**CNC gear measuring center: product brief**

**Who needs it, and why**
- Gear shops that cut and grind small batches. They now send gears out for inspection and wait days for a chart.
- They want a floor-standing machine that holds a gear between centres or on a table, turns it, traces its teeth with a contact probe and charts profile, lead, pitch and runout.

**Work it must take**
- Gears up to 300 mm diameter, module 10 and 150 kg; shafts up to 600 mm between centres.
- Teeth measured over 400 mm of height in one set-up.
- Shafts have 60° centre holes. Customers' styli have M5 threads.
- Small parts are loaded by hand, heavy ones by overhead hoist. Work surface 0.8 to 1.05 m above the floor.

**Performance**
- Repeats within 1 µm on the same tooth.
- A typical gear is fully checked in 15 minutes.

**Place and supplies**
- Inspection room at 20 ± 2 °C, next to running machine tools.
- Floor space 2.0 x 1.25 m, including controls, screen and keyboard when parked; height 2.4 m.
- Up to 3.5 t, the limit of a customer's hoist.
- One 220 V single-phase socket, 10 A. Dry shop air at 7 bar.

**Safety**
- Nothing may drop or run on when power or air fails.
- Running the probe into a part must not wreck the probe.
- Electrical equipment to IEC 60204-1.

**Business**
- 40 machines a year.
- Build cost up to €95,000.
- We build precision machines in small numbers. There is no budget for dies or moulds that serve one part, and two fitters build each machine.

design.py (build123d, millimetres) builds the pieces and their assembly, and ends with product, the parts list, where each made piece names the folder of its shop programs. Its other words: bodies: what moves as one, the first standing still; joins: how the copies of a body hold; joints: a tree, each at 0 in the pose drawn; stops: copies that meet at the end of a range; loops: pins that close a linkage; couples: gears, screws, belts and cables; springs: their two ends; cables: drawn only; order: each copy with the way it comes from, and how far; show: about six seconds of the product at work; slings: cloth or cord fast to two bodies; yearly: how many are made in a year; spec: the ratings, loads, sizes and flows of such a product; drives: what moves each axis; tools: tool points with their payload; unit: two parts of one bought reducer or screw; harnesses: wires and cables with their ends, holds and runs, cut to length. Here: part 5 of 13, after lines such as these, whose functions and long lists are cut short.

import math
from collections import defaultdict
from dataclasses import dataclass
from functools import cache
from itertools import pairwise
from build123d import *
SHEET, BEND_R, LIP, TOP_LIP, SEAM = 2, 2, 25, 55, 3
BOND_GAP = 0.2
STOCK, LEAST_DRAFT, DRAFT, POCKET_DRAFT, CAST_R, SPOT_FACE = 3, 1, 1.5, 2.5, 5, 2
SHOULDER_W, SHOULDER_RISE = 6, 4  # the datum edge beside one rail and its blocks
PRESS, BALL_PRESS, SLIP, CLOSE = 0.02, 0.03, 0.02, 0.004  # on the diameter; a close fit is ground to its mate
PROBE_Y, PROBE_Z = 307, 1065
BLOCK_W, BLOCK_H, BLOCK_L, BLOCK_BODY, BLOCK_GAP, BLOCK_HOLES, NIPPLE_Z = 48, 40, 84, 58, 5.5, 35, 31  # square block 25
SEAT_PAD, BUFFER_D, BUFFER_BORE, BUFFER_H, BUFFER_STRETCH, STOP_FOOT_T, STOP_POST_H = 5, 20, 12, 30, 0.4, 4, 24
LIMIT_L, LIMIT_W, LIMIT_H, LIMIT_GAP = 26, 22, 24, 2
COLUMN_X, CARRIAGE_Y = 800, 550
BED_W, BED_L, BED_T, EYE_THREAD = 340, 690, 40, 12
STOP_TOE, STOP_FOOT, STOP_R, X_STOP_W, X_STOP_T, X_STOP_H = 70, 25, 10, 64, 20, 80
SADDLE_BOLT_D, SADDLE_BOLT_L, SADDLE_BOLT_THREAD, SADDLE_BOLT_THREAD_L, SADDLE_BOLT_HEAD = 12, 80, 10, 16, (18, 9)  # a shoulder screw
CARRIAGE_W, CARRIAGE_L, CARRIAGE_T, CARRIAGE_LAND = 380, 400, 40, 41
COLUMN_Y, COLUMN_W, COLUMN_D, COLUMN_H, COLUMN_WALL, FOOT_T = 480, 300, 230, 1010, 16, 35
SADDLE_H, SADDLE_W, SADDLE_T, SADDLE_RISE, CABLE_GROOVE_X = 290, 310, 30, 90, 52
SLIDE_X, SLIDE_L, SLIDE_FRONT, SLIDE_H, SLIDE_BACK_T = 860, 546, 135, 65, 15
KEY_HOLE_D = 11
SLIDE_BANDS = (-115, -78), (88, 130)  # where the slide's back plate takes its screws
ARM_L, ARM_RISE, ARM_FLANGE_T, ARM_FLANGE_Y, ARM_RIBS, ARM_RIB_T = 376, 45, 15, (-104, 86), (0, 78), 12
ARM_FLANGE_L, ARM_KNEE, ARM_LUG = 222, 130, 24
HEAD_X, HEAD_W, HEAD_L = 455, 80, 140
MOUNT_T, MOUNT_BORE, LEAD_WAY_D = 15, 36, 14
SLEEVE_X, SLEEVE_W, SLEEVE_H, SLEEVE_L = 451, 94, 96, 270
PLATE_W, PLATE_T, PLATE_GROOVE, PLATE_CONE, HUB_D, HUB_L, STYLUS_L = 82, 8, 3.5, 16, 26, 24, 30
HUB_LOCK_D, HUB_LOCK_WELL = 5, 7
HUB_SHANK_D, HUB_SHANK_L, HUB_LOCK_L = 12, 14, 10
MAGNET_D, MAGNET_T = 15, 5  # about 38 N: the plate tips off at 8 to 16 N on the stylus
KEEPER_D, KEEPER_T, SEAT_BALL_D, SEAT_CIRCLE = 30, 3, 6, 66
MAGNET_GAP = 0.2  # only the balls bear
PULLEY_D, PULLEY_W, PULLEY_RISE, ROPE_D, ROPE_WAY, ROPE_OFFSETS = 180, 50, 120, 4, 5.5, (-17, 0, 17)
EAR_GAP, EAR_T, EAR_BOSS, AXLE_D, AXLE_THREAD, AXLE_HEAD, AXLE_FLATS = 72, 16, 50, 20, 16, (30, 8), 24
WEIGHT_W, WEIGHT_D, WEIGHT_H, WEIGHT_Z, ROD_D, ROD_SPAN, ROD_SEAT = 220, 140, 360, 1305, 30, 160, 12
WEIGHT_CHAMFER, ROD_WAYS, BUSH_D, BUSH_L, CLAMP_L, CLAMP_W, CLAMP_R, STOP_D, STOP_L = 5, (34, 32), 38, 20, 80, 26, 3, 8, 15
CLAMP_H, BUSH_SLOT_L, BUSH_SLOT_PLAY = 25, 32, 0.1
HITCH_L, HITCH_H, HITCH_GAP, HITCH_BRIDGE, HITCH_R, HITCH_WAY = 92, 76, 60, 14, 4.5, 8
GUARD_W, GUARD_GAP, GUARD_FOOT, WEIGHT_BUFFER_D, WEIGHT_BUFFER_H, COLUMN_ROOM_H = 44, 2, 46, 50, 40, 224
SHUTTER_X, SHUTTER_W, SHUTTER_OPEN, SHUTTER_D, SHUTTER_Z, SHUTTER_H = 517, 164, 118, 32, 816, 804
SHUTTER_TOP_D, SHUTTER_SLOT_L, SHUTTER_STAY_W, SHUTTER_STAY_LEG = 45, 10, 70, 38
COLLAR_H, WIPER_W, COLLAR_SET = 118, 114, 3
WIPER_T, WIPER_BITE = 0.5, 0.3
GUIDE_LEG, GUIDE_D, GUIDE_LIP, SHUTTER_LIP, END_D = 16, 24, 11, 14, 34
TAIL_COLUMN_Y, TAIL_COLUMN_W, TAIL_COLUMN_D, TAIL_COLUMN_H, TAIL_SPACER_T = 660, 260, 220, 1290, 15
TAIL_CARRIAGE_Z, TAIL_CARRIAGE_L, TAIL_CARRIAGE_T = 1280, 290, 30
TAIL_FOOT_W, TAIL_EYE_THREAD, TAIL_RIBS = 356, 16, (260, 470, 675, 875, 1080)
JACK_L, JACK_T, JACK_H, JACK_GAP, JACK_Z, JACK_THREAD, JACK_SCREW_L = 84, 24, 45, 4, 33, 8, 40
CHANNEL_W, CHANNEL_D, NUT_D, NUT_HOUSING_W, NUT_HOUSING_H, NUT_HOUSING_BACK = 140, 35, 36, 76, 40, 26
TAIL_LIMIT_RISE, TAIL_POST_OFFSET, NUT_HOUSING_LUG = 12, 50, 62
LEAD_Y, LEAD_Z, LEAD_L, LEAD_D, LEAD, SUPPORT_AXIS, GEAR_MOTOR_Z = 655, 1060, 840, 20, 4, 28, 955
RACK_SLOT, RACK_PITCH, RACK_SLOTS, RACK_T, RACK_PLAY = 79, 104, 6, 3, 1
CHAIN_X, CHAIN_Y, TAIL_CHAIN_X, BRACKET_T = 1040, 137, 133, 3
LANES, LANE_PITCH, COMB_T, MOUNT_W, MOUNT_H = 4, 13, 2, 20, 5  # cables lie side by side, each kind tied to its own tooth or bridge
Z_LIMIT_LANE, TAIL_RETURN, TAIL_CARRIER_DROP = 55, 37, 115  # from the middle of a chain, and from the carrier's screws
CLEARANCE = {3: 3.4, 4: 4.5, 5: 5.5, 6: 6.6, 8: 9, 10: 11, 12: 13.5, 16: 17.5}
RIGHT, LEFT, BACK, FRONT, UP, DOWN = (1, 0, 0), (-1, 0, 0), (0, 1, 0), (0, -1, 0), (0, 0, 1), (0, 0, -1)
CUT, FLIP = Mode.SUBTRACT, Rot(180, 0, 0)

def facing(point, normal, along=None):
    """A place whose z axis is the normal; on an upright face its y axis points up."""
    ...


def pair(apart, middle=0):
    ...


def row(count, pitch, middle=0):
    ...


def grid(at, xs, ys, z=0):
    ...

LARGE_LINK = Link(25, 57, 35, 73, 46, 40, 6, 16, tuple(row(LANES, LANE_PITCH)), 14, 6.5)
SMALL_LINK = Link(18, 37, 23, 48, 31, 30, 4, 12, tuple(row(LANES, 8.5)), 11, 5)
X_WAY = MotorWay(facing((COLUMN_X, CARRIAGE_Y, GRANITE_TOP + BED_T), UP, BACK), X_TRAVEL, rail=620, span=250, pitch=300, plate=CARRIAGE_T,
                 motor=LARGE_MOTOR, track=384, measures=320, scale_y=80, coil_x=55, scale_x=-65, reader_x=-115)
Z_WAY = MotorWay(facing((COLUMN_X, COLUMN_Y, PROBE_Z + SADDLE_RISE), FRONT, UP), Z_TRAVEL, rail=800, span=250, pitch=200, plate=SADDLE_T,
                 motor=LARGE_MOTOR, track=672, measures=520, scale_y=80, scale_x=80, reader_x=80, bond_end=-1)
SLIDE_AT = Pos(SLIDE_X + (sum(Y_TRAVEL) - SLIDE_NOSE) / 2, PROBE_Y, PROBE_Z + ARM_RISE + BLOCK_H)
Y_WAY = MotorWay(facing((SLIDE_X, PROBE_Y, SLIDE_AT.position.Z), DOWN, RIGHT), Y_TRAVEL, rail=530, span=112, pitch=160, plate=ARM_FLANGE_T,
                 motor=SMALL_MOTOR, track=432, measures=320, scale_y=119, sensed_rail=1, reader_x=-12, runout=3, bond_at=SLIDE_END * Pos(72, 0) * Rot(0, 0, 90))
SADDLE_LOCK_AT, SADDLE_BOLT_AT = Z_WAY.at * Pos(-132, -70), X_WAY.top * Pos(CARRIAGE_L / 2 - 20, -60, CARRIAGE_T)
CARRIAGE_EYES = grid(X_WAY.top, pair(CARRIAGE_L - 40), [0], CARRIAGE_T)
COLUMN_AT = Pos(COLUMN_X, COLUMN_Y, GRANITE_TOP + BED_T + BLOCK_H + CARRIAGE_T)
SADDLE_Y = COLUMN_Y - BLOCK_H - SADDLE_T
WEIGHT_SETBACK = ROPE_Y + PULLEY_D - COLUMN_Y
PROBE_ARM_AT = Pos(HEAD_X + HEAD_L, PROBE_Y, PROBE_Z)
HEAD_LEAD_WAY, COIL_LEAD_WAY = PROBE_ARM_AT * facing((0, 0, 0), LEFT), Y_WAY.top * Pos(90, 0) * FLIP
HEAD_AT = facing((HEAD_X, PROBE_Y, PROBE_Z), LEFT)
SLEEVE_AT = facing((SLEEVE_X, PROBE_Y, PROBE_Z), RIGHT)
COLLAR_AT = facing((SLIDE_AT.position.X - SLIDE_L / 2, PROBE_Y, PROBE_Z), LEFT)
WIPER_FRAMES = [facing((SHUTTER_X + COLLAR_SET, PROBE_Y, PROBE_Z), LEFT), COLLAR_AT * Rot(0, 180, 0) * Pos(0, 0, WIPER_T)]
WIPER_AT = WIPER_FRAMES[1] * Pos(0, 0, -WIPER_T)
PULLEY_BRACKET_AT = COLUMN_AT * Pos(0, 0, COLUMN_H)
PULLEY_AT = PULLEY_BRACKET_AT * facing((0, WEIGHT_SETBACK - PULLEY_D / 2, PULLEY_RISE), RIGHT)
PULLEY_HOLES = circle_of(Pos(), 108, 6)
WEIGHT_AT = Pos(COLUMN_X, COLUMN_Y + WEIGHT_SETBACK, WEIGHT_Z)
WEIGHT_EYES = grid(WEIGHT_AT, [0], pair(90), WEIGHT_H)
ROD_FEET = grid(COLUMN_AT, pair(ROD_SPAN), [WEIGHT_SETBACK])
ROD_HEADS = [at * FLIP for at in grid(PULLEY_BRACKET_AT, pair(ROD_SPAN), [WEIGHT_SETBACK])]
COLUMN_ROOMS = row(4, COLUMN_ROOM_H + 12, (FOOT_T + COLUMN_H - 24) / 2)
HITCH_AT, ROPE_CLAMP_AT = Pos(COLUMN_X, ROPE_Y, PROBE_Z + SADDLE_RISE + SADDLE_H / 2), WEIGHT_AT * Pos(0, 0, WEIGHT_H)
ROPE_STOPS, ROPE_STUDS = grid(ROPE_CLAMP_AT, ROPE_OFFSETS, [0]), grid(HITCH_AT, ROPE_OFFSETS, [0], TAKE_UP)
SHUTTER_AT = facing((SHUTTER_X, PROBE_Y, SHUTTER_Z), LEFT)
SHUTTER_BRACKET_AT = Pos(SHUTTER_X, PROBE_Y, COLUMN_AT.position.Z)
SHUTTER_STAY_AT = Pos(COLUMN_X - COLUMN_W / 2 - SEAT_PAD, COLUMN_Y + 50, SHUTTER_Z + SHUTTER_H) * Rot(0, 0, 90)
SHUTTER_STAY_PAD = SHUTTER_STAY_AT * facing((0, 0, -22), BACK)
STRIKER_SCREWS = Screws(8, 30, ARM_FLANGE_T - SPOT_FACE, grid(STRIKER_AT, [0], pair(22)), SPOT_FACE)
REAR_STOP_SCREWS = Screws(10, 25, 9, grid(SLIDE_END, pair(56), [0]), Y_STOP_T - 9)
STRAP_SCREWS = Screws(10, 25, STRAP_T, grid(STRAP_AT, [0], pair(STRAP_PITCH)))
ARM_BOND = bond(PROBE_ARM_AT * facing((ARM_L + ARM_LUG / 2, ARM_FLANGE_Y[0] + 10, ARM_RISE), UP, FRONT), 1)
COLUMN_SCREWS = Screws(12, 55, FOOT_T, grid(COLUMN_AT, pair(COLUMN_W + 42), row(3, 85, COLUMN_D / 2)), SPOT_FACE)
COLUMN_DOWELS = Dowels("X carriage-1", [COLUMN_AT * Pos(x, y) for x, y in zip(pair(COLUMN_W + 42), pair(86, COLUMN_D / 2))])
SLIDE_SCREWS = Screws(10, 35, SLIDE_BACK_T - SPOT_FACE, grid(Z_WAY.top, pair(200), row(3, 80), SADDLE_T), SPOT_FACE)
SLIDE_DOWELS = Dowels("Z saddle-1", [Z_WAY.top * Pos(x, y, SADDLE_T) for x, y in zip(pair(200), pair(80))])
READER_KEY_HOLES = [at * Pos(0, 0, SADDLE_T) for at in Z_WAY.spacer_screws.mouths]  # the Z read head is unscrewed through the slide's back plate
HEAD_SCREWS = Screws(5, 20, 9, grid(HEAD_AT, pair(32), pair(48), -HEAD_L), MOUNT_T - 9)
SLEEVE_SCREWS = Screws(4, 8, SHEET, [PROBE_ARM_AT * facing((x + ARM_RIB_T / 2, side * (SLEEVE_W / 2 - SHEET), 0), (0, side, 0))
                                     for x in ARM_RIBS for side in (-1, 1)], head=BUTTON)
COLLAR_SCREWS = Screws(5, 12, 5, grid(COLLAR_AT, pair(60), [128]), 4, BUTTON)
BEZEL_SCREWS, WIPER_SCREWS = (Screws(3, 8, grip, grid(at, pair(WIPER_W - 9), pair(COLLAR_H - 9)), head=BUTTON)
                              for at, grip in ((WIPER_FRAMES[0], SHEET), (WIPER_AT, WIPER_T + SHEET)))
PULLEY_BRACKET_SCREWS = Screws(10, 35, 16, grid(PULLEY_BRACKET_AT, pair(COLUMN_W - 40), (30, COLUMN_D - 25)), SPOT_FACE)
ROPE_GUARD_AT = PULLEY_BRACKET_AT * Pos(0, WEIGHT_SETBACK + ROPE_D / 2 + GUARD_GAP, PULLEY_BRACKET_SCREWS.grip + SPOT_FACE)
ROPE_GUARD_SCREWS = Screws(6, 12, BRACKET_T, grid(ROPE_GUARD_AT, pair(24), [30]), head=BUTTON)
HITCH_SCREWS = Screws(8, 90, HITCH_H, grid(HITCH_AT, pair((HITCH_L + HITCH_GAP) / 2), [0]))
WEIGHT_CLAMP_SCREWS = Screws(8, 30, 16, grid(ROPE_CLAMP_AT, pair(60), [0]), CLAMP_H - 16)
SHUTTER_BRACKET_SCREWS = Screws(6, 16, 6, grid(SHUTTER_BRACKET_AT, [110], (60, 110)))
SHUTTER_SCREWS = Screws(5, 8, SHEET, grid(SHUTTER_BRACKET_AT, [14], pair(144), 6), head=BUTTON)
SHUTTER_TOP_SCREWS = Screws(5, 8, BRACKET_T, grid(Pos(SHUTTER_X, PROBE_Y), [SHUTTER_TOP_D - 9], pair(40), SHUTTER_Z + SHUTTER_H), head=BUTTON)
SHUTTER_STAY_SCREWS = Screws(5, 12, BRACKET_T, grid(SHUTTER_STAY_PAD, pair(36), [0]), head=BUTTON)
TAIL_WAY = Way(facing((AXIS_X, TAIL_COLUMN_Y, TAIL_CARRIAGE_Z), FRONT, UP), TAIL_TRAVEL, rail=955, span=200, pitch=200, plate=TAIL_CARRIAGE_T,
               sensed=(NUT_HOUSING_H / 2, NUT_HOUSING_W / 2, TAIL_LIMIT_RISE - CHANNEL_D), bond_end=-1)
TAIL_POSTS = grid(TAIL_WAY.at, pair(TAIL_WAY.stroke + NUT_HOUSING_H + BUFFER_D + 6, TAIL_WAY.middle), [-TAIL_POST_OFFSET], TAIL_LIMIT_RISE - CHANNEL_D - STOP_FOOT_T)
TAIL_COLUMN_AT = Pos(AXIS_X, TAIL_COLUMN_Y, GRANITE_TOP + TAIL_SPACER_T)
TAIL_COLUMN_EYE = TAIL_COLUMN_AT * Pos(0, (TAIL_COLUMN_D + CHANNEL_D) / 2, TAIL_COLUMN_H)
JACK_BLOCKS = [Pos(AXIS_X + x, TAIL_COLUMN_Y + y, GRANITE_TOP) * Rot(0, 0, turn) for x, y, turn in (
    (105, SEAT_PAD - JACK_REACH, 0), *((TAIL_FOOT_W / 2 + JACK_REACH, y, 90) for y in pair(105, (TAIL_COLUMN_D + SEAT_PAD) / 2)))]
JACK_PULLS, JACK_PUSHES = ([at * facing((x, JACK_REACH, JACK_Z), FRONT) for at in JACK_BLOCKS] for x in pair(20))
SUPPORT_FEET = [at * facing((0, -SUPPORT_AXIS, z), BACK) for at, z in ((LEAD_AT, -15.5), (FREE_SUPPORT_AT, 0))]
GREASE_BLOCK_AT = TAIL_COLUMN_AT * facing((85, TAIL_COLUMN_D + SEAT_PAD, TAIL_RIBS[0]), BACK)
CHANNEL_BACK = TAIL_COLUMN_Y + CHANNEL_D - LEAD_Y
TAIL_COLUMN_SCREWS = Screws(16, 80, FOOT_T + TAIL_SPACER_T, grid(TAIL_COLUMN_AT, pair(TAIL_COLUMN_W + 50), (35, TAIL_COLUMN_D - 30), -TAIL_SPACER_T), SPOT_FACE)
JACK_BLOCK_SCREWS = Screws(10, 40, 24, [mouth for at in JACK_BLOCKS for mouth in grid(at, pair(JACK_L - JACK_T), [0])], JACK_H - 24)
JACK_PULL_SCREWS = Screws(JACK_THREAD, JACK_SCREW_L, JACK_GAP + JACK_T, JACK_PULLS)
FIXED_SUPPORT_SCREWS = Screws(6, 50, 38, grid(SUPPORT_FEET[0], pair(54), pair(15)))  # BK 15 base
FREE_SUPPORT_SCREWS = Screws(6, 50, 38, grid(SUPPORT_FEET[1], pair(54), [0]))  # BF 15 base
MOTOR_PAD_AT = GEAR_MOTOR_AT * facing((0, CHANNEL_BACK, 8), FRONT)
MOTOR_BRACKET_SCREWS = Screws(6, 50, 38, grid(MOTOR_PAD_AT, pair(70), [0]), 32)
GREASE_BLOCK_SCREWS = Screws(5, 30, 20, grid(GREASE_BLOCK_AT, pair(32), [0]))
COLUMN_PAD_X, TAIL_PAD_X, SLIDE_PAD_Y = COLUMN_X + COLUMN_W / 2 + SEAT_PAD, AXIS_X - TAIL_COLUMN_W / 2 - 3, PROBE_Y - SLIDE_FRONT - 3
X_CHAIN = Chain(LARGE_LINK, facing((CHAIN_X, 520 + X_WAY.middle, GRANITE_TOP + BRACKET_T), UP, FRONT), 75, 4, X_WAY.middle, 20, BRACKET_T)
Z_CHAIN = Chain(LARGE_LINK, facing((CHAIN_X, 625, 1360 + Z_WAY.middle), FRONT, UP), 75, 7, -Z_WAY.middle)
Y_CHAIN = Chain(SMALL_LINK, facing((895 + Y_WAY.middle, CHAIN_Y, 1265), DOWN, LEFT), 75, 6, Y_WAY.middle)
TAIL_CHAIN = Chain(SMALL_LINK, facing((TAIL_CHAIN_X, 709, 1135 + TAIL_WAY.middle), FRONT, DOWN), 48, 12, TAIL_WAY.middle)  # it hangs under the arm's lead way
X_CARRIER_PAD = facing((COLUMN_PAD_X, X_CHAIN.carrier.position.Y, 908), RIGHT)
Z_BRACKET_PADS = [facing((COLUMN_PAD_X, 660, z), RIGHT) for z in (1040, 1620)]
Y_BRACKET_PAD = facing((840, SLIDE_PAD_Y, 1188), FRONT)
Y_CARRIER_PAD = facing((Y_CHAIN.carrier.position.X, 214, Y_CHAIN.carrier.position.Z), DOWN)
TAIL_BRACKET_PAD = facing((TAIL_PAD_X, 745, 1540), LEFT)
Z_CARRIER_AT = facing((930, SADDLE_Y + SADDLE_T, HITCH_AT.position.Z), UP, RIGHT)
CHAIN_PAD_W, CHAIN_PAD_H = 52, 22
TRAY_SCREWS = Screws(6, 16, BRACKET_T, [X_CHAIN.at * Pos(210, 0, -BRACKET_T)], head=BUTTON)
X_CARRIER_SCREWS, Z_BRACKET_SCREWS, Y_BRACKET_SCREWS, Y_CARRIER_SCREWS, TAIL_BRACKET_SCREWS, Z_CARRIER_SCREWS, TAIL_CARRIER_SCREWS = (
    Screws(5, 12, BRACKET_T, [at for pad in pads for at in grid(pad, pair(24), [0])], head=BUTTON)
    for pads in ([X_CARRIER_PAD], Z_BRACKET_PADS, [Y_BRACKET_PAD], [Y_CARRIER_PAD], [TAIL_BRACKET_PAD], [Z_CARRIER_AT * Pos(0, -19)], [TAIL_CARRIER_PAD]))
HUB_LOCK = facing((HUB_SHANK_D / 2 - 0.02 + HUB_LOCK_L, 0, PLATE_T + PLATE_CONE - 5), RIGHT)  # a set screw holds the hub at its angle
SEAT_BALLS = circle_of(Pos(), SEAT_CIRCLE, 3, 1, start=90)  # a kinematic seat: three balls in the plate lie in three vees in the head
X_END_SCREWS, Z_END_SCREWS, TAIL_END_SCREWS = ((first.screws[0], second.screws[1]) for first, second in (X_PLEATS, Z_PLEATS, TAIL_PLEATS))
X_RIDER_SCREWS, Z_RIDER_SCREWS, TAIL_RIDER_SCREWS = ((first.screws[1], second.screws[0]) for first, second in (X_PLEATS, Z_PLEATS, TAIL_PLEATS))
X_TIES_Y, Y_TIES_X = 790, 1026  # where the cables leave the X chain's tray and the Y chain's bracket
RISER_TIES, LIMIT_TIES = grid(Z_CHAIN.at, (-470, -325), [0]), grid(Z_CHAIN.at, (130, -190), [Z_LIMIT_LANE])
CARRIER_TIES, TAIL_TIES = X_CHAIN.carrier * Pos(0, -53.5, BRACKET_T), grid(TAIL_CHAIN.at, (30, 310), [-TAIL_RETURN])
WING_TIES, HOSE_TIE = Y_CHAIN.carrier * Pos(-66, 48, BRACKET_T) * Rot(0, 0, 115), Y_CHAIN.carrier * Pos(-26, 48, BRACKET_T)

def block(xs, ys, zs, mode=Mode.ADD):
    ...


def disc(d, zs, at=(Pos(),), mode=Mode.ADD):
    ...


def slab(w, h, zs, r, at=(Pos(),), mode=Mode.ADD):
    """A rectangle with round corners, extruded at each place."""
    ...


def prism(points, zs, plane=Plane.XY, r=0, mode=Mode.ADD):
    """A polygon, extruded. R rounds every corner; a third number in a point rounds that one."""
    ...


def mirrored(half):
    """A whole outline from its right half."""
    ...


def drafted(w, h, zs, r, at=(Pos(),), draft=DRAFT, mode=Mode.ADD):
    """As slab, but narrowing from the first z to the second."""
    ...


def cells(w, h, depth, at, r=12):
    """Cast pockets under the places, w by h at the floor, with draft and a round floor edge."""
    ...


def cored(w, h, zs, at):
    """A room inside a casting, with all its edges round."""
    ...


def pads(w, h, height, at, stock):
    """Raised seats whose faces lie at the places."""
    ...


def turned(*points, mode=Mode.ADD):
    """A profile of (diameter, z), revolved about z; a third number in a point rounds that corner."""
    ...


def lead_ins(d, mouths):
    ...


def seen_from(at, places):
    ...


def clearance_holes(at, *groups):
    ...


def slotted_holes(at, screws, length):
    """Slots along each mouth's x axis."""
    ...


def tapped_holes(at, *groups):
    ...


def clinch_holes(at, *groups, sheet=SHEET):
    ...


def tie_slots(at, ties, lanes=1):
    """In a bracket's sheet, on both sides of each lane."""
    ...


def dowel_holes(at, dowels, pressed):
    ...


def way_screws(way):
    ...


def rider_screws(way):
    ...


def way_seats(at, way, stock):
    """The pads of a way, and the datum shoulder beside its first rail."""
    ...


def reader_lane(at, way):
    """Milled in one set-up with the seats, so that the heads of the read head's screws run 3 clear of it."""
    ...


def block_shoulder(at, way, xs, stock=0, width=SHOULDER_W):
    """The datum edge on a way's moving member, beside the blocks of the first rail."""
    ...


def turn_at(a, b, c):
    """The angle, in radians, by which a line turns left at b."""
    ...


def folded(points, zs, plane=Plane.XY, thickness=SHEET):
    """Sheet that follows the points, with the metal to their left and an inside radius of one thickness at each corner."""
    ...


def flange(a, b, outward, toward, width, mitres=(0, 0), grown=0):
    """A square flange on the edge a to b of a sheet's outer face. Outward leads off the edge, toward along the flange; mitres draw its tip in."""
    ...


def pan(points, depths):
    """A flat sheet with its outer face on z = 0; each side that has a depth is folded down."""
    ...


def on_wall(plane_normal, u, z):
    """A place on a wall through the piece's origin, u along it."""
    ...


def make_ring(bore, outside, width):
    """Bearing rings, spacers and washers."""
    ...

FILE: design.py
CARRIAGE_CELL_X = 29  # the side cells end short of the brake's seat
CARRIAGE_FIXINGS, FIXING_D = grid(Pos(), row(3, 55, CARRIAGE_CELL_X), pair(216)), 9  # it is screwed to its fixture here


def x_carriage_casting(stock=0):
    with BuildPart() as casting:
        slab(CARRIAGE_L, CARRIAGE_W, (-stock, CARRIAGE_T + stock), 12)
        cells(150, 62, 20, [at * FLIP for at in grid(Pos(), [CARRIAGE_CELL_X], pair(216))])
        cells(120, 80, 20, [Pos(-98, 0) * FLIP])
        cells(150, 62, 8, grid(Pos(), [CARRIAGE_CELL_X], pair(216), CARRIAGE_T))
        block_shoulder(X_WAY.top, X_WAY, pair(CARRIAGE_L), stock, CARRIAGE_LAND)
    return casting.part


def make_x_carriage():
    with BuildPart() as carriage:
        add(x_carriage_casting())
        clearance_holes(X_WAY.top, *rider_screws(X_WAY))
        tapped_holes(X_WAY.top, COLUMN_SCREWS, SHUTTER_BRACKET_SCREWS, STRAP_SCREWS)
        dowel_holes(X_WAY.top, COLUMN_DOWELS, True)
        disc(EYE_THREAD, (-2 * EYE_THREAD, 0), seen_from(X_WAY.top, CARRIAGE_EYES), CUT)
        disc(FIXING_D, (0, CARRIAGE_T), CARRIAGE_FIXINGS, CUT)
        disc(SADDLE_BOLT_THREAD, (-SADDLE_BOLT_THREAD_L - 2, 0), seen_from(X_WAY.top, [SADDLE_BOLT_AT]), CUT)
    return carriage.part


def footed(width, foot_w, depth, zs):
    """The outside of a column: a square-edged shaft that steps out to its foot."""
    foot = FOOT_T + SPOT_FACE
    prism(mirrored([(foot_w / 2, zs[0]), (foot_w / 2, foot, 4), (width / 2, foot, 8), (width / 2, zs[1])]), (-depth, -SEAT_PAD), Plane.XZ)
    with BuildPart() as outline:
        slab(foot_w, depth - SEAT_PAD, zs, 12, [Pos(0, (depth + SEAT_PAD) / 2)])
    add(outline.part, mode=Mode.INTERSECT)


def measuring_column_casting(stock=0):
    middle, weight, rooms = [Pos(0, (COLUMN_D + SEAT_PAD) / 2)], [Pos(0, WEIGHT_SETBACK)], COLUMN_ROOMS
    with BuildPart() as casting:
        footed(COLUMN_W, CARRIAGE_W, COLUMN_D, (-stock, COLUMN_H + stock))
        for z in rooms:  # ring ribs stand between the rooms
            cored(COLUMN_W - 2 * COLUMN_WALL, COLUMN_D - SEAT_PAD - 2 * COLUMN_WALL, pair(COLUMN_ROOM_H, z), middle)
        slab(WEIGHT_W + 12, WEIGHT_D + 12, (rooms[0], COLUMN_H + stock), 12, weight, CUT)  # the counterweight goes in from above
        slab(100, 130, (-stock, rooms[0]), 15, weight, CUT)  # the X coil's screws are reached through it
        slab(140, 130, (-2 * COLUMN_WALL, 0), 25, [facing((0, COLUMN_D, z), BACK) for z in rooms], CUT)  # core holes
        disc(60, pair(COLUMN_W), [on_wall(RIGHT, COLUMN_D / 2 - 30, rooms[-1] + 50)], CUT)  # for a lifting bar
        pads(CHAIN_PAD_W, CHAIN_PAD_H, SEAT_PAD, seen_from(COLUMN_AT, [X_CARRIER_PAD, *Z_BRACKET_PADS, SHUTTER_STAY_PAD]), stock)
        way_seats(COLUMN_AT, Z_WAY, stock)
    return casting.part


def make_measuring_column():
    with BuildPart() as column:
        add(measuring_column_casting())
        reader_lane(COLUMN_AT, Z_WAY)
        disc(ROD_D + SLIP, (0, 2 * FOOT_T), seen_from(COLUMN_AT, ROD_FEET), CUT)  # bored through the foot from below
        disc(SADDLE_BOLT_THREAD, (-SADDLE_BOLT_THREAD_L - 2, 0), seen_from(COLUMN_AT, [SADDLE_LOCK_AT]), CUT)
        clearance_holes(COLUMN_AT, COLUMN_SCREWS)
        dowel_holes(COLUMN_AT, COLUMN_DOWELS, False)
        tapped_holes(COLUMN_AT, *way_screws(Z_WAY), PULLEY_BRACKET_SCREWS, X_CARRIER_SCREWS, Z_BRACKET_SCREWS, SHUTTER_STAY_SCREWS)
    return column.part


def saddle_cells():
    cells(118, 58, 16, [Pos(0, 110) * FLIP])
    cells(148, 42, 16, [Pos(0, -70) * FLIP])


CABLE_GROOVE_AT, CABLE_GROOVE = Pos(CABLE_GROOVE_X, -Z_WAY.span / 2), (24, 100, 10)  # the leads of coil and read head cross the rail here


def make_z_saddle():
    with BuildPart() as saddle:
        block(pair(SADDLE_H), pair(SADDLE_W), (0, SADDLE_T))
        block_shoulder(Z_WAY.top, Z_WAY, pair(SADDLE_H))
        fillet(saddle.edges().filter_by(Axis.Z).filter_by(lambda edge: edge.length >= SADDLE_T), CAST_R)
        saddle_cells()
        slab(*CABLE_GROOVE[:2], (-SHOULDER_RISE, CABLE_GROOVE[2]), STOP_R, [CABLE_GROOVE_AT], CUT)
        clearance_holes(Z_WAY.top, *rider_screws(Z_WAY))
        tapped_holes(Z_WAY.top, SLIDE_SCREWS, HITCH_SCREWS, Z_CARRIER_SCREWS)
        dowel_holes(Z_WAY.top, SLIDE_DOWELS, True)
        disc(SADDLE_BOLT_D + 1, (0, BLOCK_H + SADDLE_T), seen_from(Z_WAY.top, [SADDLE_LOCK_AT]), CUT)
    return saddle.part


SLIDE_BACK, SLIDE_BAND_X = SADDLE_Y - PROBE_Y, pair(200, COLUMN_X - SLIDE_AT.position.X)


def y_slide_casting(stock=0):
    (low, _), (_, high), (left, right), end = *SLIDE_BANDS, SLIDE_BAND_X, SLIDE_L / 2
    with BuildPart() as casting:
        block(pair(SLIDE_L + 2 * stock), (-SLIDE_FRONT, SLIDE_BACK + stock), (SEAT_PAD, SLIDE_H))
        prism([(left - 20, low, 12), (right + 20, low, 12), (end - 20, SEAT_PAD), (end - 100, SLIDE_H), (right + 20, high, 12), (left - 20, high, 12),
               (20 - end, SLIDE_H), (20 - end, SEAT_PAD)], (-SLIDE_BACK - stock, SLIDE_BACK_T - SPOT_FACE - SLIDE_BACK), Plane.XZ)
        for zs in SLIDE_BANDS:
            block(SLIDE_BAND_X, (SLIDE_BACK - SLIDE_BACK_T, SLIDE_BACK), zs)
        cells(154, 96, SLIDE_H - 20, grid(Pos(), row(3, 170, -4), pair(111, -19), SLIDE_H))
        pads(CHAIN_PAD_W, CHAIN_PAD_H, 3, seen_from(SLIDE_AT, [Y_BRACKET_PAD]), stock)
        way_seats(SLIDE_AT, Y_WAY, stock)
    return casting.part


def make_y_slide():
    with BuildPart() as slide:
        add(y_slide_casting())
        reader_lane(SLIDE_AT, Y_WAY)
        clearance_holes(SLIDE_AT, SLIDE_SCREWS)
        disc(KEY_HOLE_D, (0, SLIDE_BACK_T), seen_from(SLIDE_AT, READER_KEY_HOLES), CUT)
        dowel_holes(SLIDE_AT, SLIDE_DOWELS, False)
        tapped_holes(SLIDE_AT, *way_screws(Y_WAY), COLLAR_SCREWS, Y_BRACKET_SCREWS, REAR_STOP_SCREWS)
    return slide.part


ARM_FLANGE_X = ARM_L - ARM_FLANGE_L, ARM_L


def probe_arm_casting(stock=0):
    (start, end), top, side = ARM_FLANGE_X, ARM_RISE + stock, SLEEVE_W / 2 - SHEET + stock
    with BuildPart() as casting:
        prism([(0, -42), (ARM_KNEE, -42, 80), (end, 0, 12), (end, top), (0, top)], pair(62), Plane.XZ)
        block((start, end), ARM_FLANGE_Y, (ARM_RISE - ARM_FLANGE_T, top))
        block((end, end + ARM_LUG), (ARM_FLANGE_Y[0], ARM_FLANGE_Y[0] + ARM_LUG), (ARM_RISE - ARM_FLANGE_T, top))  # for the earth wire
        for xs in ((-stock, ARM_RIB_T), (ARM_RIBS[1], ARM_RIBS[1] + ARM_RIB_T)):  # ribs that carry the head and its sleeve
            prism(mirrored([(side - CAST_R - stock, -ARM_RISE), (side, CAST_R + stock - ARM_RISE), (side, top)]), xs, Plane.YZ)
        slab(46, 4 * ARM_RISE, (ARM_RIB_T, end - ARM_RIB_T), 4, [on_wall(RIGHT, 0, -ARM_RISE - ARM_FLANGE_T)], CUT)
        slab(90, 30, pair(62), 14, [facing((ARM_KNEE + 105, 0, 6), FRONT)], CUT)
        pads(CHAIN_PAD_W - 8, CHAIN_PAD_H, 3, seen_from(PROBE_ARM_AT, [Y_CARRIER_PAD]), stock)
        block_shoulder(PROBE_ARM_AT, Y_WAY, pair(ARM_FLANGE_L), stock)
    return casting.part


def make_probe_arm():
    with BuildPart() as arm:
        add(probe_arm_casting())
        clearance_holes(PROBE_ARM_AT, *rider_screws(Y_WAY), STRIKER_SCREWS)
        tapped_holes(PROBE_ARM_AT, SLEEVE_SCREWS, HEAD_SCREWS, Y_CARRIER_SCREWS, ARM_BOND)
        disc(LEAD_WAY_D, (-ARM_FLANGE_T, 0), seen_from(PROBE_ARM_AT, [HEAD_LEAD_WAY, COIL_LEAD_WAY]), CUT)
    return arm.part


def make_head_mount():
    """The head's quick-release plate; a cam in its side locks the head's spigot."""
    with BuildPart() as mount:
        slab(HEAD_W, HEAD_W, (-HEAD_L, MOUNT_T - HEAD_L), 4)
        disc(MOUNT_BORE + 0.05, (-HEAD_L, MOUNT_T - HEAD_L), mode=CUT)
        disc(8, (-3, 0), [facing((0, HEAD_W / 2, MOUNT_T / 2 - HEAD_L), BACK)], CUT)
        clearance_holes(HEAD_AT, HEAD_SCREWS)
    return mount.part


def make_scanning_head():
    with BuildPart() as head:
        slab(HEAD_W, HEAD_W, (MOUNT_T - HEAD_L, -0.5), 4)
        disc(MOUNT_BORE, (1 - HEAD_L, MOUNT_T - HEAD_L))
        disc(8, (1 - HEAD_L, 8 - HEAD_L), mode=CUT)  # M8 socket, IEC 61076-2-104
        with Locations(*[at * Rot(45, 0, 0) for at in SEAT_BALLS]):
            Box(12, SEAT_BALL_D, SEAT_BALL_D, mode=CUT)
        disc(MAGNET_D + BOND_GAP, (-MAGNET_T - MAGNET_GAP, 0), mode=CUT)
    return head.part


@cache
def make_head_sleeve():
    """One side of the white sleeve round the head."""
    with BuildPart() as sleeve:
        folded([(0.1, -SLEEVE_H / 2), (SLEEVE_W / 2, -SLEEVE_H / 2), (SLEEVE_W / 2, SLEEVE_H / 2), (0.1, SLEEVE_H / 2)], (0, SLEEVE_L))
        clearance_holes(SLEEVE_AT, SLEEVE_SCREWS)
    return sleeve.part


@cache
def make_change_plate():
    with BuildPart() as plate:
        slab(RACK_SLOT, RACK_SLOT, (0, PLATE_T), 3)  # the groove that slides into the rack
        for zs in zip((0, (PLATE_T + PLATE_GROOVE) / 2), ((PLATE_T - PLATE_GROOVE) / 2, PLATE_T)):
            slab(PLATE_W, PLATE_W + 2, zs, 4)
        turned((0, PLATE_T), (72, PLATE_T), (32, PLATE_T + PLATE_CONE), (0, PLATE_T + PLATE_CONE))
        disc(KEEPER_D + BOND_GAP, (0, KEEPER_T), mode=CUT)
        disc(HUB_SHANK_D, (0, PLATE_T + PLATE_CONE), mode=CUT)
        disc(SEAT_BALL_D - BALL_PRESS, (-1, SEAT_BALL_D / 2 + 1), SEAT_BALLS, CUT)
        disc(HUB_LOCK_WELL, (0, PLATE_CONE), [HUB_LOCK], CUT)
        disc(HUB_LOCK_D, (-HUB_LOCK.position.X, 0), [HUB_LOCK], CUT)
    return plate.part


@cache
def make_keeper_disc():
    with BuildPart() as keeper:
        disc(KEEPER_D, (0, KEEPER_T))
        chamfer(keeper.edges().sort_by(Axis.Z)[-1], 0.3)
    return keeper.part


@cache
def make_stylus_hub():
    with BuildPart() as hub:
        turned((0, 0), (HUB_D, 0), (HUB_D, HUB_L - 4), (HUB_D - 8, HUB_L), (5, HUB_L), (5, HUB_L - 8), (0, HUB_L - 8))  # M5 stylus threads
        disc(HUB_SHANK_D - 0.04, (-HUB_SHANK_L, 0))
        chamfer(hub.edges().sort_by(Axis.Z)[0], 0.5)
        disc(5, (6, HUB_D / 2), [on_wall(way, 0, 11) for way in (LEFT, RIGHT, FRONT, BACK)], CUT)
    return hub.part


@cache
def make_stylus():
    with BuildPart() as stylus:
        turned((0, -6), (5, -6), (5, 0), (11, 0), (11, 8), (3, 15), (1.4, 15), (1.4, STYLUS_L - 1), (0, STYLUS_L - 1))  # M5 stylus thread
        with Locations((0, 0, STYLUS_L - 1)):
            Sphere(1)
    return stylus.part


COLLAR_FACE, COLLAR_W, COLLAR_EAR = COLLAR_AT.position.X - SHUTTER_X - COLLAR_SET, SHUTTER_OPEN + 14, (80, 140)


def sleeve_window(depth):
    slab(SLEEVE_W + 7, SLEEVE_H + 4, (0, depth), 7, mode=CUT)


def make_probe_collar():
    (side, top), (ear_w, ear_top) = (COLLAR_W / 2, COLLAR_H / 2), COLLAR_EAR
    with BuildPart() as collar:
        prism(mirrored([(side, -top), (side, top), (ear_w / 2, top, 6.5), (ear_w / 2, ear_top, 5)]), (0, COLLAR_SCREWS.grip + COLLAR_SCREWS.sink))
        block(pair(COLLAR_W), pair(COLLAR_H), (0, COLLAR_FACE))
        sleeve_window(COLLAR_FACE)
        clearance_holes(COLLAR_AT, COLLAR_SCREWS)
        tapped_holes(COLLAR_AT, *Z_RIDER_SCREWS, BEZEL_SCREWS, WIPER_SCREWS)
    return collar.part


def make_sleeve_wiper():
    """A thin lip on the collar's back, where the sleeve never leaves it; it drags about 4 N. Two notches pass the sleeve's screws."""
    with BuildPart() as wiper:
        slab(WIPER_W, COLLAR_H, (0, WIPER_T), 4)
        slab(SLEEVE_W - 2 * WIPER_BITE, SLEEVE_H - 2 * WIPER_BITE, (0, WIPER_T), 2 * SHEET - WIPER_BITE, mode=CUT)
        slab(SLEEVE_W + 6, 10, (0, WIPER_T), 2, mode=CUT)
        clearance_holes(WIPER_AT, WIPER_SCREWS)
    return wiper.part


@cache
def make_wiper_frame():
    """One clamps the wiper, and one trims the collar's mouth."""
    with BuildPart() as frame:
        slab(WIPER_W, COLLAR_H, (0, SHEET), 4)
        sleeve_window(SHEET)
        clearance_holes(WIPER_FRAMES[0], BEZEL_SCREWS)
    return frame.part

def make_shutter_frame():
    left, right = pair(SHUTTER_W)
    with BuildPart() as frame:
        pan([(left, 0), (right, 0), (right, SHUTTER_H), (left, SHUTTER_H)], [SHUTTER_D, SHUTTER_D, SHUTTER_TOP_D, SHUTTER_D])
        for x, inward in ((left, RIGHT), (right, LEFT)):  # lips behind the Z covers' folds
            flange((x, LIP, -SHUTTER_D), (x, SHUTTER_H - LIP, -SHUTTER_D), DOWN, inward, SHUTTER_LIP)
        slab(SHUTTER_OPEN, SHUTTER_H - 100, (-SHEET, 0), 3, [Pos(0, SHUTTER_H / 2)], CUT)
        clearance_holes(SHUTTER_AT, SHUTTER_SCREWS)
        clinch_holes(SHUTTER_AT, *X_RIDER_SCREWS, *Z_END_SCREWS, SHUTTER_TOP_SCREWS)
    return frame.part


def make_shutter_bracket():
    half = SHUTTER_W / 2
    with BuildPart() as bracket:
        prism([(2, -half), (30, -half), (125, 40), (125, 125), (90, 125), (60, half), (2, half)], (0, SHUTTER_BRACKET_SCREWS.grip), r=4)
        clearance_holes(SHUTTER_BRACKET_AT, SHUTTER_BRACKET_SCREWS)
        tapped_holes(SHUTTER_BRACKET_AT, SHUTTER_SCREWS)
        disc(9, (-10, 0), seen_from(SHUTTER_BRACKET_AT, Z_END_SCREWS[0].mouths), CUT)  # room for two clinch nuts
    return bracket.part


def make_shutter_stay():
    """It ties the shutter's top to the column, between the Y slide's way and the frame's post. Its slots set the shutter upright both ways."""
    half, root = SHUTTER_STAY_W / 2, 12
    with BuildPart() as stay:
        angle(root, (0, BRACKET_T), -SHUTTER_STAY_LEG, pair(SHUTTER_STAY_W))
        prism([(half, root), (half, 45, 5), (-68, 67, 5), (-90, 94, 5), (-184, 94, 5), (-192, 102, 5), (-258, 102, 5), (-258, 75, 5), (-118, 65, 5), (-half, root)],
              (0, BRACKET_T))
        for screws in (SHUTTER_TOP_SCREWS, SHUTTER_STAY_SCREWS):
            slotted_holes(SHUTTER_STAY_AT, screws, SHUTTER_SLOT_L)
    return stay.part


EAR_REACH = EAR_GAP / 2 + EAR_T


def pulley_bracket_casting(stock=0):
    axle_y, plate, top = WEIGHT_SETBACK - PULLEY_D / 2, PULLEY_BRACKET_SCREWS.grip + SPOT_FACE, PULLEY_RISE + EAR_BOSS / 2
    lean, heel = top * math.tan(math.radians(DRAFT)), axle_y + 90
    with BuildPart() as casting:
        with BuildSketch(Plane.YZ) as cheek:
            with BuildLine():
                CenterArc((axle_y, PULLEY_RISE), EAR_BOSS / 2, 0, 180)
                Line((SEAT_PAD + 2, plate), (heel, plate))
            make_hull()
            with Locations((SEAT_PAD + 2, 0)):
                Rectangle(COLUMN_D, plate, align=Align.MIN)
            fillet(cheek.vertices().sort_by_distance((heel, plate))[0], 2 * CAST_R)
        extrude(cheek.sketch, COLUMN_W / 2, both=True)
        with BuildPart(mode=Mode.INTERSECT):
            for x in pair(EAR_GAP + EAR_T):
                half = [(EAR_T / 2 + STOCK + lean + CAST_R, plate), (EAR_T / 2 + STOCK + lean, plate + CAST_R), (EAR_T / 2 + STOCK, top + 1)]
                prism([(x + u, z) for u, z in mirrored(half)], (-COLUMN_D, 0), Plane.XZ)
        drafted(COLUMN_W, COLUMN_D - SEAT_PAD, (-STOCK, plate), 8, [Pos(0, (COLUMN_D + SEAT_PAD) / 2)])
        drafted(46, 26, (plate, -STOCK), 10, [Pos(0, WEIGHT_SETBACK)], POCKET_DRAFT, CUT)  # for the ropes
        if not stock:
            block(pair(COLUMN_W), (0, COLUMN_D), (-STOCK, 0), CUT)
    return casting.part


def make_pulley_bracket():
    faced = PULLEY_RISE - EAR_BOSS / 2, PULLEY_RISE + EAR_BOSS
    with BuildPart() as bracket:
        add(pulley_bracket_casting())
        for xs in (pair(EAR_GAP), (EAR_REACH, COLUMN_W), (-COLUMN_W, -EAR_REACH)):
            block(xs, (0, COLUMN_D), faced, CUT)
        disc(AXLE_D, pair(2 * EAR_REACH), seen_from(PULLEY_BRACKET_AT, [PULLEY_AT]), CUT)
        disc(ROD_D + SLIP, (-ROD_SEAT, 0), seen_from(PULLEY_BRACKET_AT, ROD_HEADS), CUT)
        clearance_holes(PULLEY_BRACKET_AT, PULLEY_BRACKET_SCREWS)
        tapped_holes(PULLEY_BRACKET_AT, ROPE_GUARD_SCREWS)
    return bracket.part


def make_rope_guard():
    """It stands closer to the pulley than a rope is thick, so that a slack rope stays in its groove."""
    _, y, z = (ROPE_GUARD_AT.inverse() * PULLEY_AT).position
    reach, side = -y, -y * math.tan(math.pi / 8)
    with BuildPart() as guard:
        folded([(y - reach, z + side), (y - side, z + reach), (y + side, z + reach), (0, z + side), (0, 0), (GUARD_FOOT, 0)], pair(GUARD_W), Plane.YZ, BRACKET_T)
        clearance_holes(ROPE_GUARD_AT, ROPE_GUARD_SCREWS)
    return guard.part


PULLEY_HOLE_D, PULLEY_WEB, PULLEY_HUB, PULLEY_RIM = 30, 12, 62, 154


def make_pulley():
    side, root, rim, seat = PULLEY_W / 2, PULLEY_D - ROPE_D, PULLEY_D + 4, 42 - PRESS  # housing seats 6004
    half = [(36, side - 12), (seat, side - 12), (seat, side - 0.5), (seat + 1, side), (PULLEY_HUB, side), (PULLEY_HUB, PULLEY_WEB / 2), (PULLEY_RIM, PULLEY_WEB / 2),
            (PULLEY_RIM, side), (rim - 2, side), (rim, side - 1)]
    with BuildPart() as pulley:
        turned(*half, *[(d, -z) for d, z in half[::-1]])
        for z in ROPE_OFFSETS:
            with BuildSketch(Plane.XZ) as groove:
                with Locations((root / 2 + 7.5, z)):
                    SlotOverall(15, ROPE_D + 1)
            revolve(groove.sketch, Axis.Z, mode=CUT)
        disc(PULLEY_HOLE_D, pair(PULLEY_WEB), PULLEY_HOLES, CUT)
    return pulley.part


AXLE_THREAD_Z = EAR_REACH, EAR_REACH + 24


def make_pulley_axle():
    (head_d, head_h), shank, relief, (start, end) = AXLE_HEAD, AXLE_D - SLIP, AXLE_THREAD - 3, AXLE_THREAD_Z
    with BuildPart() as axle:
        turned((0, -EAR_REACH - head_h), (head_d - 2, -EAR_REACH - head_h), (head_d, 1 - EAR_REACH - head_h), (head_d, -EAR_REACH), (shank, -EAR_REACH),
               (shank, start - 5), (shank - 2, start - 4), (relief, start - 4), (relief, start), (AXLE_THREAD, start), (AXLE_THREAD, end - 1.5), (relief, end), (0, end))
        for xs in ((AXLE_FLATS / 2, head_d), (-head_d, -AXLE_FLATS / 2)):
            block(xs, pair(head_d), (-EAR_REACH - head_h, -EAR_REACH), CUT)
    return axle.part


def make_pulley_spacer():
    return make_ring(AXLE_D + 0.2, 26, PULLEY_W - 24)


def make_pulley_washer():
    return make_ring(AXLE_D + 0.2, 26, (EAR_GAP - PULLEY_W) / 2)


ROD_MOUTHS = [at * turn for z, turn in ((0, FLIP), (WEIGHT_H, Pos())) for at in grid(Pos(), pair(ROD_SPAN), [0], z)]
BUSH_MOUTHS = [ROD_MOUTHS[0], *ROD_MOUTHS[2:]]


def make_counterweight():
    rods = grid(Pos(), pair(ROD_SPAN), [0])
    with BuildPart() as weight:
        block(pair(WEIGHT_W), pair(WEIGHT_D), (0, WEIGHT_H))
        chamfer(weight.edges().filter_by(Axis.Z), WEIGHT_CHAMFER)
        for d, z in zip(ROD_WAYS, (0, WEIGHT_H / 2)):  # drilled from both ends; the wider half takes up the drills' wander
            disc(d, (z, z + WEIGHT_H / 2), rods, CUT)
        disc(BUSH_D - PRESS, (-BUSH_L, 0), BUSH_MOUTHS, CUT)
        lead_ins(BUSH_D - PRESS, BUSH_MOUTHS)
        tapped_holes(WEIGHT_AT, WEIGHT_CLAMP_SCREWS)
        disc(EYE_THREAD, (-2 * EYE_THREAD, 0), seen_from(WEIGHT_AT, WEIGHT_EYES), CUT)
    return weight.part


def make_slotted_bush():
    """Its slot points at the other rod, so that the rods' pitch may be 1 out either way."""
    outside = BUSH_D + PRESS
    with BuildPart() as bush:
        turned((0, 0), (outside - 1, 0), (outside, 0.5), (outside, BUSH_L), (0, BUSH_L))
        with BuildSketch() as slot:
            SlotOverall(BUSH_SLOT_L, ROD_D + BUSH_SLOT_PLAY)
        extrude(slot.sketch, BUSH_L, mode=CUT)
    return bush.part


@cache
def make_guide_rod():
    with BuildPart() as rod:
        disc(ROD_D, (0, COLUMN_H + ROD_SEAT - 1))
        chamfer(rod.edges().filter_by(GeomType.CIRCLE), 1)
    return rod.part


def make_rope_clamp():
    ropes = seen_from(ROPE_CLAMP_AT, ROPE_STOPS)
    with BuildPart() as clamp:
        slab(CLAMP_L, CLAMP_W, (0, CLAMP_H), CLAMP_R)
        disc(ROPE_WAY, (0, CLAMP_H), ropes, CUT)
        for x in ROPE_OFFSETS:  # a finished rope is laid in from the side
            block(pair(ROPE_WAY, x), (0, CLAMP_W), (0, CLAMP_H), CUT)
        disc(STOP_D + 0.2, (0, STOP_L), ropes, CUT)  # pockets for the swaged stops
        clearance_holes(ROPE_CLAMP_AT, WEIGHT_CLAMP_SCREWS)
    return clamp.part


def make_rope_hitch():
    """Each rope's stud pulls on a spring under the bridge, so that 1 of difference in length is 45 N; its nut takes up 10 of stretch."""
    with BuildPart() as hitch:
        prism(mirrored([(HITCH_GAP / 2, HITCH_H - HITCH_BRIDGE, HITCH_R), (HITCH_GAP / 2, 0), (HITCH_L / 2, 0), (HITCH_L / 2, HITCH_H)]), pair(CLAMP_W), Plane.XZ)
        disc(HITCH_WAY, (0, HITCH_H), seen_from(HITCH_AT, ROPE_STUDS), CUT)
        clearance_holes(HITCH_AT, HITCH_SCREWS)
    return hitch.part


# ---------------------------------------------------------------- Drag chain brackets
def angle(free, corner, leg, xs):
    """Bracket sheet along x: from y = free to the outside corner (y, z), and from there along z by leg."""
    points = [(free, corner[1]), corner, (corner[0], corner[1] + leg)]
    folded(points if turn_at(*points) > 0 else points[::-1], xs, Plane.YZ, BRACKET_T)


def make_x_chain_tray():
    left, right = pair(LARGE_LINK.w + 16)
    with BuildPart() as tray:
        folded([(left, 20), (left, -BRACKET_T), (right, -BRACKET_T), (right, 20)], (X_CHAIN.at.position.Y - X_TIES_Y - MOUNT_W, 230), Plane.YZ, BRACKET_T)
        clearance_holes(X_CHAIN.at, X_CHAIN.screws, TRAY_SCREWS)
    return tray.part


def make_x_chain_carrier():
    with BuildPart() as carrier:
        angle(LARGE_LINK.w / 2, (COLUMN_PAD_X - CHAIN_X, 0), 42, pair(44))
        tie_slots(X_CHAIN.carrier, [CARRIER_TIES], 2)
        clinch_holes(X_CHAIN.carrier, X_CHAIN.moving_screws, sheet=BRACKET_T)
        clearance_holes(X_CHAIN.carrier, X_CARRIER_SCREWS)
    return carrier.part


def make_z_chain_bracket():
    with BuildPart() as bracket:
        angle(-LARGE_LINK.w / 2 - 4, (CHAIN_X - COLUMN_PAD_X, 0), -58, (-500, 190))
        tie_slots(Z_CHAIN.at, RISER_TIES, LANES)
        tie_slots(Z_CHAIN.at, LIMIT_TIES)
        clinch_holes(Z_CHAIN.at, Z_CHAIN.screws, sheet=BRACKET_T)
        clearance_holes(Z_CHAIN.at, Z_BRACKET_SCREWS)
    return bracket.part


def make_z_chain_carrier():
    with BuildPart() as carrier:
        angle(-SADDLE_T, (0, 0), 55, (-28, CHAIN_X - Z_CARRIER_AT.position.X + LARGE_LINK.w / 2))
        clinch_holes(Z_CARRIER_AT, Z_CHAIN.moving_screws, sheet=BRACKET_T)
        clearance_holes(Z_CARRIER_AT, Z_CARRIER_SCREWS)
    return carrier.part


def make_y_chain_bracket():
    with BuildPart() as bracket:
        angle(-SMALL_LINK.w / 2, (SLIDE_PAD_Y - CHAIN_Y, -BRACKET_T), 95, (Y_CHAIN.at.position.X - Y_TIES_X - MOUNT_W / 2, 100))
        clinch_holes(Y_CHAIN.at, Y_CHAIN.screws, sheet=BRACKET_T)
        clearance_holes(Y_CHAIN.at, Y_BRACKET_SCREWS)
    return bracket.part


def make_y_chain_carrier():
    with BuildPart() as carrier:
        prism([(-21, -24), (21, -24), (21, 87), (-21, 87), (-21, 62), (-88, 62), (-88, 34), (-21, 34)], (0, BRACKET_T), r=4)
        tie_slots(Y_CHAIN.carrier, [WING_TIES], 2)
        tie_slots(Y_CHAIN.carrier, [HOSE_TIE])
        clinch_holes(Y_CHAIN.carrier, Y_CHAIN.moving_screws, sheet=BRACKET_T)
        clearance_holes(Y_CHAIN.carrier, Y_CARRIER_SCREWS)
    return carrier.part


def make_tailstock_chain_bracket():
    with BuildPart() as bracket:
        angle(-TAIL_RETURN - 15, (TAIL_PAD_X - TAIL_CHAIN_X, 0), -58, (-220, 350))
        tie_slots(TAIL_CHAIN.at, TAIL_TIES)
        clinch_holes(TAIL_CHAIN.at, TAIL_CHAIN.screws, sheet=BRACKET_T)
        clearance_holes(TAIL_CHAIN.at, TAIL_BRACKET_SCREWS)
    return bracket.part


def make_tailstock_chain_carrier():
    (top, knee), foot, (outer, inner) = pair(SMALL_LINK.bracket, -TAIL_CARRIER_DROP), SMALL_LINK.bracket / 2, pair(SMALL_LINK.w)
    with BuildPart() as carrier:
        prism([(top, outer), (foot, outer), (foot, inner), (knee, inner), (knee, 78), (top, 78)], (0, BRACKET_T), r=4)
        clinch_holes(TAIL_CHAIN.carrier, TAIL_CHAIN.moving_screws, sheet=BRACKET_T)
        clearance_holes(TAIL_CHAIN.carrier, TAIL_CARRIER_SCREWS)
    return carrier.part


# ---------------------------------------------------------------- Tailstock
SUPPORT_PAD, MOTOR_PAD, GREASE_PAD, GREASE_WAY = (80, 40), (94, 22), (52, 34), 14


def tailstock_column_casting(stock=0):
    floor = CHANNEL_D + SEAT_PAD
    middle, edges = [Pos(0, (TAIL_COLUMN_D + floor) / 2)], (-30, *TAIL_RIBS, TAIL_COLUMN_H - 24)
    rooms = [(max(low, 0) + high) / 2 for low, high in zip(edges, edges[1:])]
    with BuildPart() as casting:
        footed(TAIL_COLUMN_W, TAIL_FOOT_W, TAIL_COLUMN_D, (-stock, TAIL_COLUMN_H))
        slab(CHANNEL_W, 2 * floor, (FOOT_T, TAIL_COLUMN_H), 6, mode=CUT)  # channel for the lead screw
        for low, high in zip(edges, edges[1:]):  # ribs stand between the rooms
            cored(TAIL_COLUMN_W - 2 * COLUMN_WALL, TAIL_COLUMN_D - floor - 2 * COLUMN_WALL, (low + 6, high - 6), middle)
        slab(150, 84, (0, TAIL_RIBS[-1] + 6), 30, middle, CUT)
        slab(100, 140, (-COLUMN_WALL, 0), 18, [facing((0, floor, z), FRONT) for z in (rooms[0], *rooms[2:5])], CUT)
        slab(100, 140, (-COLUMN_WALL, 0), 18, [facing((0, TAIL_COLUMN_D, z), BACK) for z in rooms], CUT)
        pads(*SUPPORT_PAD, CHANNEL_BACK - SUPPORT_AXIS + SEAT_PAD, seen_from(TAIL_COLUMN_AT, SUPPORT_FEET), stock)
        pads(*MOTOR_PAD, SEAT_PAD, seen_from(TAIL_COLUMN_AT, [MOTOR_PAD_AT]), stock)
        pads(*GREASE_PAD, SEAT_PAD, seen_from(TAIL_COLUMN_AT, [GREASE_BLOCK_AT]), stock)
        pads(CHAIN_PAD_W, CHAIN_PAD_H, 3, seen_from(TAIL_COLUMN_AT, [TAIL_BRACKET_PAD]), stock)
        bosses = [at * Pos(0, outward) for places, outward in ((TAIL_WAY.limits, 8), (TAIL_POSTS, -8)) for at in places]  # against the channel's walls
        pads(LIMIT_L + 10, 40, SEAT_PAD + TAIL_LIMIT_RISE, seen_from(TAIL_COLUMN_AT, bosses), stock)
        way_seats(TAIL_COLUMN_AT, TAIL_WAY, stock)
    return casting.part


def make_tailstock_column():
    with BuildPart() as column:
        add(tailstock_column_casting())
        disc(TAIL_EYE_THREAD, (-2 * TAIL_EYE_THREAD, 0), seen_from(TAIL_COLUMN_AT, [TAIL_COLUMN_EYE]), CUT)
        clearance_holes(TAIL_COLUMN_AT, TAIL_COLUMN_SCREWS)
        tapped_holes(TAIL_COLUMN_AT, *way_screws(TAIL_WAY), FIXED_SUPPORT_SCREWS, FREE_SUPPORT_SCREWS, MOTOR_BRACKET_SCREWS, GREASE_BLOCK_SCREWS, TAIL_BRACKET_SCREWS,
                     JACK_PULL_SCREWS)
    return column.part


def make_levelling_spacer():
    """Ground to fit, so that the upper centre runs true over the table."""
    return make_ring(CLEARANCE[16], 45, TAIL_SPACER_T)


@cache
def make_jack_block():
    """One screw pushes the column's foot and one pulls it, until the upper centre stands over the table's axis."""
    with BuildPart() as jack:
        slab(JACK_L, JACK_T, (0, JACK_H), 3)
        disc(JACK_THREAD, (0, JACK_GAP + JACK_T), seen_from(JACK_BLOCKS[0], JACK_PUSHES[:1]), CUT)
        clearance_holes(JACK_BLOCKS[0], JACK_BLOCK_SCREWS, JACK_PULL_SCREWS)
    return jack.part


def tailstock_carriage_windows():
    drafted(42, 108, (TAIL_CARRIAGE_T + 2 * STOCK, -3 * STOCK), 14, grid(Pos(), pair(196), [0]), -POCKET_DRAFT, CUT)
